Our rack customers lose hours making up coolant lines on site, and the leaks come back to us. I want a ready-to-fit stainless hose assembly, supply and return in one unit, leak-tested before it ships. About 2,000 a year, mid-priced. With the loop drained, a technician must be able to lift the lines straight up and out with hand tools; neither end has room to pull back. Nobody should be able to swap supply and return. Each line carries 15 l/min of deionised water or 25% glycol at 5 to 70 °C, no faster than 2 m/s. The relief valve opens at 6 bar, and the proof test is 15 bar. Keep it under 1.5 kg dry and within 50 mm of height, centred on the port axes.

The rack is fixed. All positions are from the centre of the manifold face, looking out from it. The manifold has two 15 mm ports 62 mm apart, supply on the left. Its M5 holes are 53 mm left, at 2 and 12.5 mm below centre, and 53 mm right, at 2 and 12.5 mm above. A key screw, which needs a 3 mm hole, sits 15.5 mm above centre. At the far end are two 22 H8 sockets, 25 mm deep with a 20 degree lead-in that opens to 23 mm. The supply mouth is 349.5 mm out and 186.7 mm left, the return mouth 343.9 mm out and 128.8 mm left, and both lines enter heading 12 degrees left. Removable fork keepers, 2.5 mm thick, sit centred 20 mm in front of each mouth and fit a 22 mm neck. Two posts can hold the lines: M6, 143.5 mm out and 65 mm right, top 15.4 mm below the port axes; and M4, 230.9 mm out and 136 mm left, top 14 mm below.

We're a general metalworking firm with machining, sheet work, presses and welding, and we can buy castings, forgings, mouldings, tube, hose, plating and standard hardware.

**Design reasoning**

**1. What the flow and pressure ask for**

- 15 l/min is 250 cm³/s, so 2 m/s needs 125 mm², a 12.6 mm bore. A 12 mm hose would run at 2.2 m/s. I take DN16 hose, 16.2 mm inside, with 15 mm fittings: 250 / 177 mm² = 1.4 m/s.
- Each socket pushes its plug out with 380 mm² x 0.6 MPa = 228 N at 6 bar, and 570 N at 15 bar.
- At the manifold, a 22.6 mm seal circle gives 401 mm² x 1.5 MPa = 600 N a port at proof.
- The hose's mean diameter is 19 mm, so its end thrust at proof is about 420 N. If the hose wall carried none of it, the 81 degree bend of the return would push outwards with 2 x 420 x sin 40.5° = 550 N.

**2. Bare hose, formed to the route**

A braid would carry the thrust, but it must be caught under a ferrule at all four ends. Both ends of each line are already fixed to the rack, so I leave the braid off and choose a heavy wall: 0.5 mm, PN16, 21.7 mm outside. The thrust bends the corrugations, so the stress falls with the square of the wall. At 15 bar with a free end I estimate 250 MPa in a 0.4 mm wall, where soft 316 yields at roughly 200 MPa; 0.5 mm gives 250 x (0.4 / 0.5)² = 160 MPa. Two flat S-bends, of 91 and 93 corrugations, reach the sockets. The tightest averages 50 mm radius (21 mm of hose over 24 degrees).

**3. Opening the far end without pulling back**

A plug fixed to the hose would have to withdraw 22.5 mm along its axis, and there is no room. So the plug becomes a separate spigot that stays in its socket, joined to the line by a union with flat faces. A cone union would still need axial movement.

- The adapter's end face holds a 19 x 2 O-ring in a groove 1.55 mm deep: 22.5% squeeze, 0.45 mm proud when open.
- The M28 x 1 union nut can run back 10.7 mm, which leaves its mouth 2.2 mm behind the joint. The line then lifts out sideways to its axis.
- The spigot is 21.97 mm in the 22 mm socket. Its 17.5 x 2.5 O-ring, on a 17.9 mm root, is squeezed 18%. The fork keeper takes the thrust in a 22 mm neck, 3 mm wide.

**4. Hose ends with no weld in the coolant**

Welding a 0.5 mm wall to thick fittings means 8,000 wet welds a year, each a possible leak. Instead the last corrugation is pressed flat into a lap 1 mm thick. Two retainer halves drop into the valley behind it, and an M25 x 1 nut closes over them.

The nut drives the retainer on to the fitting's rim, metal to metal. The recess is 2.6 mm deep; less the lap, that leaves 1.6 mm for a 2 mm gasket, a 20% squeeze that does not depend on the spanner. At 20 Nm with anti-seize paste the preload is about 6 kN, or 105 MPa on the 57 mm² rim.

**5. A thin plate on the manifold**

Stubs could screw into the plate, but with thread and seal face that takes about 12 mm of thickness. The extra 7.5 mm adds some 230 g, which takes the assembly past 1.5 kg, and it adds a wet joint. I weld the stubs into a 4.5 mm plate. Each pilot runs right through and holds the O-ring groove inside the weld, so the weld stays dry.

At proof, 600 N x 22 mm to the bolt line, over the 27.2 mm of width left beside the holes, gives about 145 MPa. A 3 mm plate would see about 325 MPa, above the roughly 200 MPa proof stress of 316L.

**6. Holding the lines inside 50 mm of height**

- Near the manifold, each hose lies in a rubber saddle with a steel band. The screws sit beside the hose; stood upright, the same clamp would be 51 mm tall.
- Both saddles sit on one sheet bracket, bolted to the M6 post.
- A collar on the supply hose goes to the M4 post.
- The cushions are 0.5 mm tight a side on the crests. Screws pull the bands down on metal standoffs, or on a sleeve in the collar, so creeping rubber cannot loosen them.

**7. Keeping supply and return apart**

The M5 pattern fits again after half a turn, but the off-centre key hole does not. The formed lines end 17.5 mm apart along their axes, so each reaches its own socket. The supply adapter has a hexagonal neck, the return adapter a round one with two rings.

**8. How each family is made at 2,000 a year**

- Hoses: bought by the metre, cut, flattened in a closed 21.7 mm die, trimmed and bent on fixtures. The die is needed because the lap must enter a 22 mm recess.
- Nuts and spigots: turned from hexagon bar. Nuts 304, wet spigots 316.
- Adapters and stubs: turned from round 316 bar (316L for the welded stubs), with flats and face grooves milled.
- Flange plate: laser-cut 316L, welded, then faced together with its stubs so that both rings seal on one plane.
- Bracket: laser-cut 304, drilled, with room round the standoffs for clinching.
- Bands: laser-cut 0.76 mm 304, formed, with holes clear of the bends.
- Retainer halves: stamped 304.
- Cushions: compression-moulded EPDM, which suits water and glycol.
- Collar sleeve: turned 304.

**9. Bought parts**

Hose, EPDM O-rings, moulded gaskets (2 mm within 0.1), hardened M4 standoffs, M4 screws and washers, and one waisted captive M4 x 35 screw.

**10. Order of assembly**

1. Weld the stubs into the plate; face, groove and passivate.
2. Cut, flatten, trim, wash and bend the hoses.
3. Slide on the hose nuts, drop in the retainer halves and draw the nuts over them.
4. Press gaskets into the stubs and tighten the two nuts.
5. Fit the O-ring to each adapter, slip the union nut on from behind and screw it to its spigot.
6. Press gaskets into the adapters and tighten the other hose nuts, with a second spanner on the neck.
7. Clinch the standoffs into the bracket; fit cushions, sleeve, bands and screws.
8. Test with air under water, flush, dry, fit the outer O-rings and cap the ports.

**11. Check against the brief**

- Speed under 2 m/s: met, 1.4 m/s. The squeezed gaskets bulge in to about 15 mm, level with the fittings.
- 6 bar working and 15 bar proof: to be tested. The unbraided hose is the weak spot; I estimate 64 MPa in its wall at 6 bar with a free end, and 160 MPa at 15 bar, where soft 316 yields at roughly 200 MPa. That is still to be proved by a 15 bar test.
- Under 1.5 kg: met, 1.35 kg calculated.
- Within 50 mm of height: met, 44 mm.
- Lifts straight out: to be tested. The key screw must come out first, as its hole in the plate is closed. The nuts clear the joints, but the O-rings stand 0.45 mm proud at both ends, so the bends, stiff with their 0.5 mm wall, must give that much and the rings must stand the sideways slide.
- Hand tools: met, but the two supply-side manifold bolts lie in line with a saddle and need an L-key, with 44 mm of room.
- No crossing: met by key hole and route; past its saddle the return has 288 mm of hose, but the supply hose's far end lies 300 mm off.
- Coolant and 5 to 70 °C: materials chosen for it; ageing to be tested.
- Leak-tested before it ships: planned as the last step of assembly; its pressure and permitted leak are still to be set.
- Rack interfaces: met as drawn. The flange has the brief's hole pattern, the lines reach the mouths at 349.5 / 186.7 and 343.9 / 128.8 mm, the plugs go 22.5 mm into the 25 mm sockets, and bracket and collar rest 15.4 and 14 mm below the axes.
- 2,000 a year at a middle price: processes suit the volume; not costed.

Trade-offs I accept: each union takes nine turns to undo. The hose nut has only 1.5 mm of wall over its thread at the flats. Gasket squeeze runs from 16 to 24% on gasket thickness alone, and wider once recess and lap tolerances add in. This one stays open: both tolerances must be set, and the least squeeze worked out, before release.

design.py (build123d, millimetres) builds the pieces and their assembly, and ends with product, the parts list, where each made piece names the folder of its shop programs. Its other words: bodies: what moves as one, the first standing still; joins: how the copies of a body hold; joints: a tree, each at 0 in the pose drawn; after: joints that move first; stops: copies that meet at the end of a range; order: each copy with the way it comes from, and how far; show: about six seconds of the product at work; stands: false if it is held, hung or bolted down; mounted: what a wall, door or bench holds; comes_out: pulls right out; part_of: the larger machine; yearly: how many are made in a year; spec: the ratings, loads, sizes and flows of such a product; tools: tool points with their payload.

FILE: design.py
"""Twin corrugated stainless coolant hose assembly: one flange, two lines, two plug-in spigots."""
from math import radians

from build123d import *


# Hose. A route runs from the flange, in lengths of (corrugations, degrees turned to the left)
HOSE_D, HOSE_PITCH, CREST_R, CREST_ARC, VALLEY_FLAT = 21.7, 3.5, 1, 170, 1.3
HOSE_BORE, HOSE_WALL = 16.2, 0.5  # a heavy wall, since no braid carries the end thrust
LAP_T = 2 * HOSE_WALL  # the seal face: the last corrugation, folded flat in a closed die of HOSE_D, its free edge trimmed to the bore
SUPPLY_ROUTE = [(19, 0), (20, 58), (21, 0), (7, -22), (7, 0), (6, -24), (11, 0)]
RETURN_ROUTE = [(11, 0), (4, -16), (29, 81), (19, 0), (21, -53), (9, 0)]
COLLAR_WAVE = 69  # the corrugation of the supply hose under the collar clamp
BORE, EDGE, SMALL_EDGE = 15, 0.3, 0.2

# Hose joint, M25 x 1 6H/6g (ISO 965), at 20 Nm with anti-seize paste. The nut draws the retainer on to the
# fitting's rim, metal to metal; inside the rim, the lap squeezes a flat gasket by a fifth
NUT_AF, NUT_CORNERS, NUT_L, HEX_CHAMFER = 28, 31.5, 17, 2
THREAD_PITCH, THREAD_CHAMFER, RELIEF_W, RELIEF_DEPTH = 1, 0.7, 2.5, 0.8
HOSE_THREAD, HOSE_THREAD_L, RIM_L = 25, 8.5, 1
NUT_LIP, NUT_LIP_BORE, NUT_THREAD_L = 6, 22.1, 9.5  # the long lip keeps the nut round under the spanner
RETAINER_D, RETAINER_BORE, RETAINER_T, RETAINER_GAP = 23.8, 17.8, 1.21, 0.2  # it lies in an ordinary valley
GASKET_D, GASKET_BORE, GASKET_T, GASKET_TOL = 22, 17, 2, 0.1  # moulded to ISO 3302-1 class M1, since a metal stop sets its squeeze
RIM_BORE, SEAT_D, SEAT_DEPTH = 22, 21.6, 2.6  # the recess for lap and gasket, which grips the gasket's edge

# Face seal of the stubs and the unions: O-ring 19 x 2, tight in its groove's outer wall
FACE_RING, FACE_GROOVE_D, FACE_GROOVE_W, FACE_GROOVE_DEPTH = (19, 2), 22.6, 2.7, 1.55

PLATE_L, PLATE_END_H, PLATE_MID_H, PLATE_T, PLATE_R, CROWN_R = 122, 38, 44, 4.5, 5, 100
PORT_PITCH, STUB_D, STUB_STEP, STUB_L = 62, 22.6, 12, 28.3
BOLT_D, BOLT_Y, BOLT_Z, KEY_D, KEY_Z = 5.8, 53, (2, 12.5), 3, 15.5
PORT_D, PILOT_D = 26.2, 26  # the pilot runs right through the plate and holds the O-ring, so that its weld stays dry
AXIS_Z = PLATE_MID_H / 2

# Adapters, measured from the rim. The union nut slips over thread and neck, and pulls on the solid bead
NECK_START, NECK_END, LAND_D = HOSE_THREAD_L + RELIEF_W, 19.5, 25
SUPPLY_FLATS = (22, 6)  # across and count, for the second spanner
RETURN_FLATS = (21, 2)
NECK_D, MARK_D, MARK_AT = HOSE_THREAD - 2 * RELIEF_DEPTH, 1.6, (13.5, 17)
BEAD_START, BEAD_D, ADAPTER_L = 25.5, 26.8, 29

# Union nut, M28 x 1 6H/6g (ISO 965), tightened like the hose nuts. Undone, it slides back clear of the seal face
UNION_AF, UNION_CORNERS, UNION_L, UNION_AT = 32, 35.5, 17, 20.5
UNION_THREAD, UNION_THREAD_L, UNION_LIP_BORE = 28, 10, 25.1
UNION_LIP = BEAD_START - UNION_AT

# Spigot, measured from its tip: a plain plug 22 f7 for a port 22 H8 (ISO 286)
PLUG_D, PLUG_L, TIP_CHAMFER = 21.97, 22.5, 0.8
PLUG_RING, PLUG_GROOVE = (17.5, 2.5), (17.9, 3.3, 3.7)  # O-ring 17.5 x 2.5; root, width and middle of its groove
SHOULDER_D, SPIGOT_AF, SPIGOT_CORNERS, HEX_START, HEX_END = 25, 28, 31.5, 25.5, 41
KEEPER_D, KEEPER_W = 22, 3  # the groove behind the hexagon takes the port's fork keeper, 2.5 thick
SPIGOT_L = 53
SPIGOT_THREAD_L, TIP_AT = SPIGOT_L - HEX_END - KEEPER_W, ADAPTER_L + SPIGOT_L

# Clamps, measured from the hose's axis
CUSHION_BORE, CUSHION_R, CUSHION_W, CUSHION_EDGE = 20.7, 14, 18, 1.2
BAND_T, BAND_W, BAND_BEND, EYE_D, SCREW_HOLE = 0.76, 5, 1, 10, 4.5
SLIT, SLEEVE_D, SLEEVE_BORE = 1.5, 6, 4.4
SLEEVE_THREAD_L = 4  # the sleeve's top is tapped M4: the collar screw is turned through it, and is then captive
SADDLE_X, SADDLE_FLOOR, SADDLE_SCREW = -58.5, 12, 19.5
EAR_END, EAR_R, EAR_BLEND = 25.5, 4, 2.5
COLLAR_TAKE_UP = 1  # the screw draws the band's eyes this far together, until they meet the sleeve
COLLAR_SLEEVE_L = 2 * (CUSHION_R - BAND_T) - COLLAR_TAKE_UP
COLLAR_SCREW, LUG_END = 15, 21

# Bracket: the foot under both saddles, and the mounting eye for M6. Eye and collar are screwed to posts of the host
BRACKET_T, FOOT_W, FOOT_L, BRACKET_R = 3.42, 19, 119, 2
TAB_W, TAB_HOLE, TAB_AT = 18, 7, (-80.5, 65)
ARM_FRONT, ARM_ROOT, ARM_TIP = 41, 72, 62  # the edges of the tapered arm from the foot to the eye
STANDOFF_D, STANDOFF_L = 7.1, 8  # self-clinching, M4; the bands' eyes are drawn down on them
EAR_TOP = STANDOFF_L - BRACKET_T + BAND_T - SADDLE_FLOOR

# Screws M4 (ISO 7045) and washers (ISO 7089)
SCREW_D, SCREW_PITCH, SADDLE_SCREW_L, COLLAR_SCREW_L = 4, 0.7, 8, 35
HEAD_D, HEAD_H, HEAD_RIM, CROSS_L, CROSS_W, CROSS_DEPTH = 8, 3.1, 1.4, 4.4, 1, 2
WAIST_D, WAIST_L = 3, 27  # of the captive collar screw
WASHER_D, WASHER_BORE, WASHER_T = 9, 4.3, 0.8

NUT_TURNS, UNION_TURN, SPIGOT_TURN, NECK_TURNS = (20, -5, 5, 5), 30, -5, (15, 30)

UP = (Align.CENTER, Align.CENTER, Align.MIN)
PORTS = [(side * PORT_PITCH / 2, 0) for side in (-1, 1)]
BOLTS = [(side * BOLT_Y, side * z) for side in (-1, 1) for z in BOLT_Z]
SADDLE_EYES, COLLAR_EYES = [(0, -SADDLE_SCREW), (0, SADDLE_SCREW)], [(0, COLLAR_SCREW)]
FOOT_SCREWS = [(0, port + eye) for port, _ in PORTS for _, eye in SADDLE_EYES]


# Outlines of the turned pieces, as (diameter, z) with z rising
def minor(thread):
    return thread - THREAD_PITCH


def chamfered(d, start, end, first=0, last=0):
    """A diameter with a chamfer of that size, or none, at each end."""
    return list(dict.fromkeys([(d - 2 * first, start), (d, start + first), (d, end - last), (d - 2 * last, end)]))


def grooved(outline, root, width, at):
    """An O-ring groove with broken edges."""
    d, start, end = outline[1][0], at - width / 2, at + width / 2
    groove = [(d, start - SMALL_EDGE), (d - 2 * SMALL_EDGE, start), (root, start), (root, end), (d - 2 * SMALL_EDGE, end), (d, end + SMALL_EDGE)]
    return [p for p in outline if p[1] < at] + groove + [p for p in outline if p[1] > at]


def eased(inside):
    return [(inside[0][0] + 2 * EDGE, 0), (inside[0][0], EDGE), *inside[1:]]


def tapped(thread, length, mouth):
    return [(minor(thread), mouth - length), (thread, mouth - length), (thread, mouth - EDGE), (thread + 2 * EDGE, mouth)]


NUT_OUTSIDE = chamfered(NUT_CORNERS, 0, NUT_L, HEX_CHAMFER, HEX_CHAMFER)
NUT_INSIDE = [(NUT_LIP_BORE, 0), (NUT_LIP_BORE, NUT_LIP), (minor(HOSE_THREAD), NUT_LIP)]
UNION_OUTSIDE = chamfered(UNION_CORNERS, 0, UNION_L, HEX_CHAMFER, HEX_CHAMFER)
UNION_INSIDE = [(UNION_LIP_BORE, 0), (UNION_LIP_BORE, UNION_LIP - SMALL_EDGE), (UNION_LIP_BORE + 2 * SMALL_EDGE, UNION_LIP), (minor(UNION_THREAD), UNION_LIP)]
PLUG = chamfered(PLUG_D, 0, PLUG_L, TIP_CHAMFER, 0)
SHOULDER = chamfered(SHOULDER_D, PLUG_L, HEX_START, TIP_CHAMFER, 0)
SPIGOT_HEX = chamfered(SPIGOT_CORNERS, HEX_START, HEX_END, HEX_CHAMFER, HEX_CHAMFER)
KEEPER = chamfered(KEEPER_D, HEX_END, HEX_END + KEEPER_W)
SPIGOT_THREAD = chamfered(UNION_THREAD, HEX_END + KEEPER_W, SPIGOT_L, 0, THREAD_CHAMFER)
SEAT = [(RIM_BORE, 0), (RIM_BORE, LAP_T), (SEAT_D, LAP_T + EDGE), (SEAT_D, SEAT_DEPTH), (BORE, SEAT_DEPTH)]
SEAT_THREAD = [(HOSE_THREAD - 2 * THREAD_CHAMFER, 0), *chamfered(HOSE_THREAD, RIM_L, HOSE_THREAD_L, THREAD_CHAMFER, 0)]
STUB = chamfered(STUB_D, STUB_STEP, STUB_L) + chamfered(PILOT_D, STUB_L, STUB_L + PLATE_T)
BEAD = chamfered(BEAD_D, BEAD_START, ADAPTER_L, 0, EDGE)


def turned(outside, inside):
    with BuildPart() as piece:
        with BuildSketch(Plane.XZ):
            Polygon(*[(d / 2, z) for d, z in dict.fromkeys(outside + inside[::-1])], align=None)
        revolve(axis=Axis.Z)
    return piece.part


def hexagon(af, length):
    with BuildPart() as bar:
        with BuildSketch():
            RegularPolygon(af / 2, 6, major_radius=False)
        extrude(amount=length)
    return bar.part


def ring(outer, inner, height):
    with BuildPart() as piece:
        Cylinder(outer / 2, height, align=UP)
        Hole(inner / 2)
    return piece.part


def make_hose_nut():
    with BuildPart() as nut:
        add(turned(NUT_OUTSIDE, eased(NUT_INSIDE) + tapped(HOSE_THREAD, NUT_THREAD_L, NUT_L)))
        add(hexagon(NUT_AF, NUT_L), mode=Mode.INTERSECT)
    return nut.part


def make_union_nut():
    with BuildPart() as nut:
        add(turned(UNION_OUTSIDE, eased(UNION_INSIDE) + tapped(UNION_THREAD, UNION_THREAD_L, UNION_L)))
        add(hexagon(UNION_AF, UNION_L), mode=Mode.INTERSECT)
    return nut.part


def make_spigot():
    with BuildPart() as spigot:
        add(turned(grooved(PLUG, *PLUG_GROOVE) + SHOULDER + SPIGOT_HEX, eased(chamfered(BORE, 0, HEX_END))))
        add(hexagon(SPIGOT_AF, HEX_END), mode=Mode.INTERSECT)
        add(turned(KEEPER + SPIGOT_THREAD, chamfered(BORE, HEX_END, SPIGOT_L)))
    return spigot.part


def hose_fitting(body):
    """Seat, thread and relief for a hose nut, the body behind them, and the groove of a face seal in its far end."""
    start, end = body[0][1], body[-1][1]
    with BuildPart() as fitting:
        add(turned(SEAT_THREAD + chamfered(NECK_D, HOSE_THREAD_L, start) + body, [*SEAT, (BORE, end)]))
        with BuildSketch(Plane.XY.offset(end)):
            Circle(FACE_GROOVE_D / 2)
            Circle(FACE_GROOVE_D / 2 - FACE_GROOVE_W, mode=Mode.SUBTRACT)
        extrude(amount=-FACE_GROOVE_DEPTH, mode=Mode.SUBTRACT)
        chamfer(fitting.edges(Select.LAST).filter_by(GeomType.CIRCLE).group_by(Axis.Z)[-1], SMALL_EDGE)
    return fitting.part


def make_flange_stub():
    return hose_fitting(STUB)


def adapter(land_start, af, flats):
    with BuildPart() as body:
        add(hose_fitting(chamfered(LAND_D, land_start, BEAD_START) + BEAD))
        with BuildSketch(Plane.XY.offset(NECK_START)), PolarLocations(af / 2, flats, start_angle=90):
            Rectangle(af, af, align=(Align.MIN, Align.CENTER))
        extrude(amount=NECK_END - NECK_START, mode=Mode.SUBTRACT)
    return body.part


def make_supply_adapter():
    return adapter(NECK_START, *SUPPLY_FLATS)


def make_return_adapter():
    """Two rings on its round neck tell it from the supply."""
    with BuildPart() as body:
        add(adapter(NECK_END, *RETURN_FLATS))
        with Locations(*[(0, 0, z) for z in MARK_AT]):
            Torus(NECK_D / 2, MARK_D / 2, mode=Mode.SUBTRACT)
    return body.part


def make_retainer_half():
    with BuildPart() as half:
        add(ring(RETAINER_D, RETAINER_BORE, RETAINER_T))
        split(bisect_by=Plane.YZ.offset(RETAINER_GAP / 2))
    return half.part


def flange_outline():
    x, y = PLATE_L / 2, PLATE_END_H / 2
    with BuildSketch() as plate:
        Polygon((x, y), (0, AXIS_Z), (-x, y), (-x, -y), (0, -AXIS_Z), (x, -y), align=None)
        fillet(plate.vertices().filter_by(lambda v: abs(v.X) > 1), PLATE_R)
        fillet(plate.vertices().filter_by(lambda v: abs(v.X) < 1), CROWN_R)
    return plate.sketch


def make_flange_plate():
    """The stubs stand out from z = 0; the top lies on the host."""
    with BuildPart() as plate:
        extrude(flange_outline(), amount=PLATE_T, dir=(0, 0, 1))
        for places, d in ((PORTS, PORT_D), (BOLTS, BOLT_D), ([(0, KEY_Z)], KEY_D)):
            with Locations(*places):
                Hole(d / 2)
    return plate.part


def bracket_outline():
    x, y, (tab_x, tab_y) = FOOT_W / 2, FOOT_L / 2, TAB_AT
    left, right = tab_x - TAB_W / 2, tab_x + TAB_W / 2
    with BuildSketch() as bracket:
        with BuildLine():
            FilletPolyline((left, tab_y), (left, ARM_FRONT), (-x, ARM_FRONT), (-x, -y), (x, -y), (x, ARM_ROOT), (right, ARM_TIP), (right, tab_y), radius=BRACKET_R)
            CenterArc(TAB_AT, TAB_W / 2, 0, 180)
        make_face()
    return bracket.sketch


def make_bracket():
    with BuildPart() as bracket:
        extrude(bracket_outline(), amount=BRACKET_T, dir=(0, 0, 1))
        with Locations(TAB_AT):
            Hole(TAB_HOLE / 2)
        with Locations(*FOOT_SCREWS):
            Hole(STANDOFF_D / 2)
    return bracket.part


# The clamps are drawn with the hose along x and the screws along z
def saddle_block(inset, blend):
    """An arch with two ears, inset from the cushion's outside."""
    r, top = CUSHION_R - inset, EAR_TOP - inset
    with BuildPart() as block:
        with BuildSketch(Plane.YZ):
            with BuildLine():
                CenterArc((0, 0), r, 0, 180)
                for side in (-1, 1):
                    FilletPolyline((side * r, 0), (side * r, top), (side * EAR_END, top), radius=blend)
                Polyline((-EAR_END, top), (-EAR_END, -SADDLE_FLOOR), (EAR_END, -SADDLE_FLOOR), (EAR_END, top))
            make_face()
        extrude(amount=CUSHION_W / 2, both=True)
    return block.part


def collar_block(inset):
    """A solid disc with a square lug, inset from the cushion's outside."""
    with BuildPart() as block:
        with BuildSketch(Plane.YZ):
            Circle(CUSHION_R - inset)
            Rectangle(LUG_END, 2 * (CUSHION_R - inset), align=(Align.MIN, Align.CENTER))
        extrude(amount=CUSHION_W / 2, both=True)
    return block.part


def band_room(eyes, core):
    """The room of a strip with round eyes that lies on that core."""
    with BuildPart() as room:
        with BuildSketch():
            Rectangle(BAND_W, 2 * eyes[-1][1] + SCREW_HOLE)
            with Locations(*eyes):
                Circle(EYE_D / 2)
        extrude(amount=2 * CUSHION_R, both=True)
        add(core, mode=Mode.SUBTRACT)
    return room.part


def band(block, eyes, core):
    with BuildPart() as strip:
        add(block)
        add(band_room(eyes, core), mode=Mode.INTERSECT)
        with Locations(*eyes):
            Hole(SCREW_HOLE / 2)
    return strip.part


def make_saddle_band():
    return band(saddle_block(0, BAND_BEND), SADDLE_EYES, saddle_block(BAND_T, BAND_BEND + BAND_T))


def make_collar_band():
    return band(collar_block(0), COLLAR_EYES, collar_block(BAND_T))


def cushion_bore(slit_turn, length=CUSHION_W):
    """The bore, and the slit by which a cushion opens."""
    with BuildPart() as bore:
        with BuildSketch(Plane.YZ):
            Circle(CUSHION_BORE / 2)
            Rectangle(LUG_END, SLIT, rotation=slit_turn, align=(Align.MIN, Align.CENTER))
        extrude(amount=length / 2, both=True)
    return bore.part


def make_saddle_cushion():
    with BuildPart() as cushion:
        add(saddle_block(0, EAR_BLEND))
        fillet(cushion.edges().filter_by(Axis.Z).filter_by(lambda e: abs(e.center().Y) > SADDLE_SCREW), EAR_R)
        upper = cushion.edges().filter_by(lambda e: e.bounding_box().min.Z > EAR_TOP - EDGE)
        fillet(upper.filter_by(lambda e: abs(e.center().X) > BAND_W or abs(e.center().Y) > SADDLE_SCREW), CUSHION_EDGE)
        add(band_room(SADDLE_EYES, saddle_block(BAND_T, BAND_BEND + BAND_T)), mode=Mode.SUBTRACT)
        add(cushion_bore(-90), mode=Mode.SUBTRACT)
        with Locations(*SADDLE_EYES):
            Hole(STANDOFF_D / 2)
    return cushion.part


def make_collar_cushion():
    with BuildPart() as cushion:
        add(collar_block(0))
        fillet(cushion.edges().filter_by(lambda e: abs(e.center().X) > BAND_W or e.center().Y > COLLAR_SCREW), CUSHION_EDGE)
        add(band_room(COLLAR_EYES, collar_block(BAND_T)), mode=Mode.SUBTRACT)
        add(cushion_bore(0), mode=Mode.SUBTRACT)
        with Locations(*COLLAR_EYES):
            Hole(SLEEVE_D / 2)
    return cushion.part


def make_collar_sleeve():
    with BuildPart() as sleeve:
        add(ring(SLEEVE_D, SCREW_D, COLLAR_SLEEVE_L))
        Cylinder(SLEEVE_BORE / 2, COLLAR_SLEEVE_L - SLEEVE_THREAD_L, align=UP, mode=Mode.SUBTRACT)
    return sleeve.part


# Bought pieces
def make_screw(length):
    with BuildPart() as screw:
        Cylinder(HEAD_D / 2, HEAD_H, align=UP)
        fillet(screw.edges().sort_by(Axis.Z)[-1], HEAD_H - HEAD_RIM)
        with Locations((0, 0, -length)):
            Cylinder(SCREW_D / 2, length, align=UP)
        with BuildSketch(Plane.XY.offset(HEAD_H)):
            Rectangle(CROSS_L, CROSS_W)
            Rectangle(CROSS_W, CROSS_L)
        extrude(amount=-CROSS_DEPTH, mode=Mode.SUBTRACT)
    return screw.part


def make_collar_screw():
    with BuildPart() as screw:
        add(make_screw(COLLAR_SCREW_L))
        add(Pos(0, 0, -WAIST_L) * ring(HEAD_D, WAIST_D, WAIST_L), mode=Mode.SUBTRACT)
    return screw.part


def make_o_ring(bore, cord):
    with BuildPart() as o_ring:
        Torus((bore + cord) / 2, cord / 2)
    return o_ring.part


def stations(route):
    """Where each corrugation starts (z along the hose, y up), with the turn of the valley after it; and the back of the far lap."""
    at, waves = Pos(0, 0, VALLEY_FLAT), []
    for turn in [angle / count for count, angle in route for _ in range(count)]:
        waves.append((at, turn))
        pivot = Pos(VALLEY_FLAT / radians(turn) if turn else 0, 0, 0)
        at = at * Pos(0, 0, HOSE_PITCH - VALLEY_FLAT) * (pivot * Rot(0, turn, 0) * pivot.inverse() if turn else Pos(0, 0, VALLEY_FLAT))
    return waves, at


def make_hose(route):
    """A row of like corrugations, bent in the valleys, with a flat lap at each end."""
    root, crest, width = HOSE_BORE / 2, HOSE_D / 2, HOSE_PITCH - VALLEY_FLAT
    with BuildPart() as wave:
        with BuildSketch(Plane.XZ):
            with BuildLine():
                outer, inner = [CenterArc((crest - CREST_R, width / 2), r, -CREST_ARC / 2, CREST_ARC) for r in (CREST_R, CREST_R - HOSE_WALL)]
                foot = [(root + HOSE_WALL, 0), (root, 0), (root, HOSE_WALL)]
                Polyline(outer @ 0, *foot, inner @ 0)
                Polyline(outer @ 1, *[(r, width - z) for r, z in foot], inner @ 1)
            make_face()
        revolve(axis=Axis.Z)
    with BuildPart() as lap:
        add(Pos(0, 0, -LAP_T) * ring(HOSE_D, HOSE_BORE, LAP_T))
        add(ring(HOSE_BORE + 2 * HOSE_WALL, HOSE_BORE, VALLEY_FLAT))
    wall = Face(Wire.make_circle(root + HOSE_WALL), [Wire.make_circle(root)])
    waves, far = stations(route)
    parts = [lap.part, far * Rot(0, 180, 0) * lap.part, *[at * wave.part for at, _ in waves]]
    for at, turn in waves[:-1]:
        valley = Solid.revolve(wall, abs(turn), Axis((VALLEY_FLAT / radians(turn), 0, 0), (0, turn, 0))) if turn else Solid.extrude(wall, (0, 0, VALLEY_FLAT))
        parts.append(at * Pos(0, 0, width) * valley)
    return Solid(Shell([face for part in parts for face in part.faces() if abs(face.area - wall.area) > 0.01]))


# Places. At each end of a hose, z points out of it from the back of its lap, where the retainer meets the fitting's rim
FLANGE = Plane((0, 0, AXIS_Z), x_dir=(0, 1, 0), z_dir=(1, 0, 0)).location
FLANGE_ENDS = [FLANGE * Pos(x, 0, -STUB_L) for x, _ in PORTS]
STARTS = [end * Rot(0, 180, 0) for end in FLANGE_ENDS]
SPIGOT_ENDS = [start * stations(route)[1] for start, route in zip(STARTS, (SUPPLY_ROUTE, RETURN_ROUTE))]
ENDS = FLANGE_ENDS + SPIGOT_ENDS
TIPS = [end * Pos(0, 0, TIP_AT) * Rot(180, 0, 0) for end in SPIGOT_ENDS]
SADDLES = [Pos(SADDLE_X, y, AXIS_Z) for y, _ in PORTS]
BRACKET = Pos(SADDLE_X, 0, AXIS_Z - SADDLE_FLOOR - BRACKET_T)
POSTS = [BRACKET * Pos(x, y, 0) for x, y in FOOT_SCREWS]
COLLAR = STARTS[0] * stations(SUPPLY_ROUTE)[0][COLLAR_WAVE][0] * Pos(0, 0, HOSE_PITCH / 2) * Plane((0, 0, 0), x_dir=(0, 0, -1), z_dir=(0, 1, 0)).location

if __name__ == "__main__":
    hose_nut, retainer, stub, union_nut, spigot = make_hose_nut(), make_retainer_half(), make_flange_stub(), make_union_nut(), make_spigot()
    cushion, strap, standoff = make_saddle_cushion(), make_saddle_band(), ring(STANDOFF_D, SCREW_D, STANDOFF_L)
    screw, washer, gasket = make_screw(SADDLE_SCREW_L), ring(WASHER_D, WASHER_BORE, WASHER_T), ring(GASKET_D, GASKET_BORE, GASKET_T)
    face_ring = Pos(0, 0, FACE_RING[1] / 2 - FACE_GROOVE_DEPTH) * make_o_ring(*FACE_RING)
    assembly = Compound(children=[
        FLANGE * make_flange_plate(),  # Flange plate-1
        *[end * stub for end in FLANGE_ENDS],  # Flange stub
        *[FLANGE * Pos(x, 0, PLATE_T) * face_ring for x, _ in PORTS],  # Flange O-ring
        STARTS[0] * make_hose(SUPPLY_ROUTE),  # Supply hose-1
        STARTS[1] * make_hose(RETURN_ROUTE),  # Return hose-1
        *[end * Pos(0, 0, -RETAINER_T - NUT_LIP) * Rot(0, 0, turn) * hose_nut for end, turn in zip(ENDS, NUT_TURNS)],  # Hose nut
        *[end * Pos(0, 0, -RETAINER_T) * Rot(0, 0, turn) * retainer for end in ENDS for turn in (90, -90)],  # Retainer half
        *[end * Pos(0, 0, SEAT_DEPTH - GASKET_T) * gasket for end in ENDS],  # Seat gasket
        SPIGOT_ENDS[0] * Rot(0, 0, NECK_TURNS[0]) * make_supply_adapter(),  # Supply adapter-1
        SPIGOT_ENDS[1] * Rot(0, 0, NECK_TURNS[1]) * make_return_adapter(),  # Return adapter-1
        *[end * Pos(0, 0, UNION_AT) * Rot(0, 0, UNION_TURN) * union_nut for end in SPIGOT_ENDS],  # Union nut
        *[end * Pos(0, 0, ADAPTER_L) * face_ring for end in SPIGOT_ENDS],  # Union O-ring
        *[tip * Rot(0, 0, SPIGOT_TURN) * spigot for tip in TIPS],  # Spigot
        *[tip * Pos(0, 0, PLUG_GROOVE[2]) * make_o_ring(*PLUG_RING) for tip in TIPS],  # Spigot O-ring
        BRACKET * make_bracket(),  # Bracket-1
        *[post * standoff for post in POSTS],  # Standoff
        *[at * cushion for at in SADDLES],  # Saddle cushion
        *[at * strap for at in SADDLES],  # Saddle band
        *[post * Pos(0, 0, STANDOFF_L + BAND_T) * washer for post in POSTS],  # Washer
        *[post * Pos(0, 0, STANDOFF_L + BAND_T + WASHER_T) * screw for post in POSTS],  # Saddle screw
        COLLAR * make_collar_cushion(),  # Collar cushion-1
        COLLAR * make_collar_band(),  # Collar band-1
        COLLAR * Pos(0, COLLAR_SCREW, BAND_T - CUSHION_R) * make_collar_sleeve(),  # Collar sleeve-1
        COLLAR * Pos(0, COLLAR_SCREW, CUSHION_R) * make_collar_screw(),  # Collar screw-1
    ])

# The welded flange and stubs are of the low-carbon grade 316L
WET, DRY, EPDM = "stainless steel 316", "stainless steel 304", "rubber EPDM"
LINES = {1: "supply", 2: "return"}
OUT, LUG, ABOVE, BELOW, FRONT, BEHIND = Plane(SPIGOT_ENDS[0]).z_dir, Plane(COLLAR).y_dir, (0, 0, 1), (0, 0, -1), (-1, 0, 0), (1, 0, 0)
MOUTHS = [[(tip * Pos(0, 0, PLUG_GROOVE[2])).position, (PLATE_T / 2, y, AXIS_Z)] for tip, (y, _) in zip(TIPS, PORTS)]
SEATS = ["Flange stub-1", "Flange stub-2", "Supply adapter-1", "Return adapter-1"]
UNDO_TURNS, BAR, LPM = 9, 6, 15
UNION_TRAVEL = THREAD_PITCH * UNDO_TURNS


def entry(material, **more):
    return {"material": material, "finish": "black rubber" if material == EPDM else "stainless steel", **more}


def made(name, material, **more):
    return {name: entry(material, folder=name.lower().replace(" ", "_"), **more)}


def o_ring(size):
    return entry(EPDM, bought=f"ORING {size[0]}x{size[1]}")


def thread(male, d, start, end, pitch=THREAD_PITCH):
    return [{"male": male, "d": d, "pitch": pitch, "from": [0, 0, start], "to": [0, 0, end]}]


def copies(name, count):
    return [f"{name}-{n + 1}" for n in range(count)]


def put(*names, way=None, travel=45):
    return {"put": names, **({"from": way, "travel": travel} if way else {})}


def hose_end_steps(n):
    """The nut goes on, and is held back while the retainer halves drop into the last valley."""
    nut, out = f"Hose nut-{n}", Plane(ENDS[n - 1]).z_dir
    return [put(nut, way=out), *[{**put(f"Retainer half-{k}", way=way), "aside": {nut: -out * NUT_L}} for k, way in ((2 * n - 1, ABOVE), (2 * n, BELOW))]]


def plug_steps(n):
    """The union nut goes on from the hose's side, before the adapter meets its hose."""
    return [put(f"{LINES[n].title()} adapter-1"), put(f"Union O-ring-{n}", way=OUT), put(f"Union nut-{n}", way=-OUT),
            put(f"Spigot-{n}", way=OUT), put(f"Seat gasket-{n + 2}", way=-OUT)]


SEAT_THREADS = thread(True, HOSE_THREAD, RIM_L, HOSE_THREAD_L)
# The hose comes straight; it is cut, pressed flat at its ends and bent on hand fixtures, which have no program
HOSE = entry(WET, bought=f"annular corrugated stainless hose DN16 PN16, wall {HOSE_WALL}, by the metre", grams=160, flexible=True)
product = {
    "name": "Twin corrugated stainless coolant hose assembly",
    "yearly": 2000,
    "pieces": {
        **made("Flange plate", WET), **made("Bracket", DRY), **made("Retainer half", DRY),
        **made("Flange stub", WET, threads=SEAT_THREADS),
        **made("Supply adapter", WET, threads=SEAT_THREADS),
        **made("Return adapter", WET, threads=SEAT_THREADS),
        **made("Hose nut", DRY, threads=thread(False, HOSE_THREAD, NUT_L, NUT_L - NUT_THREAD_L)),
        **made("Union nut", DRY, threads=thread(False, UNION_THREAD, UNION_L, UNION_L - UNION_THREAD_L)),
        **made("Spigot", WET, threads=thread(True, UNION_THREAD, SPIGOT_L, SPIGOT_L - SPIGOT_THREAD_L)),
        **made("Saddle cushion", EPDM), **made("Saddle band", DRY),
        **made("Collar cushion", EPDM), **made("Collar band", DRY),
        **made("Collar sleeve", DRY, threads=thread(False, SCREW_D, COLLAR_SLEEVE_L, COLLAR_SLEEVE_L - SLEEVE_THREAD_L, SCREW_PITCH)),
        "Supply hose": HOSE, "Return hose": HOSE,
        "Flange O-ring": o_ring(FACE_RING), "Union O-ring": o_ring(FACE_RING), "Spigot O-ring": o_ring(PLUG_RING),
        "Seat gasket": entry(EPDM, bought=f"flat EPDM sealing washer {GASKET_BORE} x {GASKET_D} x {GASKET_T}, moulded, thickness +-{GASKET_TOL}"),
        "Standoff": entry("stainless steel 420", bought=f"STANDOFF M4x{STANDOFF_L}"),  # hardened, to clinch into stainless sheet
        "Saddle screw": entry(DRY, bought=f"ISO7045 M4x{SADDLE_SCREW_L}"),  # with a nylon locking patch on its thread
        "Collar screw": entry(DRY, bought=f"captive pan head screw M4x{COLLAR_SCREW_L}, waisted", hosted=True,  # it anchors the supply hose in mid-span
                              threads=thread(True, SCREW_D, -COLLAR_SCREW_L, -WAIST_L, SCREW_PITCH)),
        "Washer": entry(DRY, bought="ISO7089 M4"),
    },
    "bodies": {
        "lines": ["Flange plate-1"],
        **{f"{line} nut": [f"Union nut-{n}"] for n, line in LINES.items()},
        **{f"{line} spigot": [f"Spigot-{n}", f"Spigot O-ring-{n}"] for n, line in LINES.items()},
    },
    "joins": [
        *[[f"Flange stub-{n}", "Flange plate-1", "weld"] for n in LINES],  # laser with filler wire, from behind, through the plate's whole thickness
        *[[seal, fitting, "press"] for seal, fitting in zip(copies("Flange O-ring", 2) + copies("Union O-ring", 2), SEATS)],
        *[[gasket, fitting, "press"] for gasket, fitting in zip(copies("Seat gasket", 4), SEATS)],
        *[[standoff, "Bracket-1", "press"] for standoff in copies("Standoff", 4)],
        *[[f"Saddle cushion-{n}", f"{line.title()} hose-1", "clamp"] for n, line in LINES.items()],
        ["Collar cushion-1", "Supply hose-1", "clamp"],
    ],
    "joints": [  # the nut screws on its spigot; the two slide on the adapter by as much as it is undone, and at the end they part
        *[{"name": f"{line} plug", "type": "slide", "on": "lines", "moves": f"{line} spigot", "at": (SPIGOT_ENDS[n - 1] * Pos(0, 0, ADAPTER_L)).position,
           "axis": OUT, "range": [0, UNION_TRAVEL], "after": {f"{line} union": 360 * UNDO_TURNS}} for n, line in LINES.items()],
        *[{"name": f"{line} union", "type": "screw", "on": f"{line} spigot", "moves": f"{line} nut", "at": (SPIGOT_ENDS[n - 1] * Pos(0, 0, ADAPTER_L)).position,
           "axis": -OUT, "pitch": THREAD_PITCH, "range": [0, 360 * UNDO_TURNS], "comes_out": True} for n, line in LINES.items()],
    ],
    "stops": [{"joint": f"{line} plug", "at": at, "between": [f"{piece}-{n}", f"{line.title()} adapter-1"]}
              for n, line in LINES.items() for at, piece in ((0, "Spigot"), (UNION_TRAVEL, "Union nut"))],
    "order": [
        {"group": "flange", "steps": [put("Flange plate-1"), put(*copies("Flange stub", 2), way=FRONT), put(*copies("Seat gasket", 2), way=FRONT)]},
        *[{"group": f"{line} line", "steps": [put(f"{line.title()} hose-1"), *hose_end_steps(n), *hose_end_steps(n + 2)]} for n, line in LINES.items()],
        *[{"group": f"{line} end", "steps": plug_steps(n)} for n, line in LINES.items()],
        {"group": "bracket", "steps": [put("Bracket-1"), put(*copies("Standoff", 4), way=BELOW)]},
        put("@flange"),
        *[put(f"@{line} line", way=FRONT) for line in LINES.values()],
        *[put(f"@{line} end", way=OUT) for line in LINES.values()],
        put(*copies("Saddle cushion", 2), way=ABOVE), put("@bracket", way=BELOW),
        *[put(*copies(name, count), way=ABOVE) for name, count in (("Saddle band", 2), ("Washer", 4), ("Saddle screw", 4))],
        put("Collar cushion-1", way=-LUG), put("Collar sleeve-1", way=ABOVE), put("Collar band-1", way=-LUG), put("Collar screw-1", way=ABOVE),
        put(*copies("Spigot O-ring", 2), way=OUT), put(*copies("Flange O-ring", 2), way=BEHIND),
    ],
    "show": [{"move": {f"{line} {joint}": to for line in LINES.values()}, "seconds": seconds}
             for joint, to, seconds in (("union", 360 * UNDO_TURNS, 2), ("plug", UNION_TRAVEL, 1), ("plug", 0, 1), ("union", 0, 2))],
    "stands": False,
    "mounted": ["Flange plate-1", "Bracket-1"],  # each port's fork keeper also holds its spigot, against 230 N of thrust
    "part_of": "liquid cooling loop of a rack",
    "spec": {
        "grams": 1350,
        "mates": [["Flange plate-1", f"holes {PORT_PITCH}"]],
        "loop": {"of": "PG25", "lpm": LPM, "bar": BAR},
        "loads": [{"in": f"{line.title()} hose-1", "bar": BAR} for line in LINES.values()],
        "flows": [{"of": "PG25", "bar": BAR, "lpm": LPM, "bore": BORE, "in": inlet, "out": outlet} for inlet, outlet in (MOUTHS[0], MOUTHS[1][::-1])],
        # Drained and unbolted, with the union nuts run back, the lines lift straight out from between flat faces; the spigots stay in their ports
        "swap": {"pull": ABOVE, "grip": "Flange plate-1", "tools": True, "undo": [*copies("Union nut", 2), "Collar screw-1"]},
    },
}
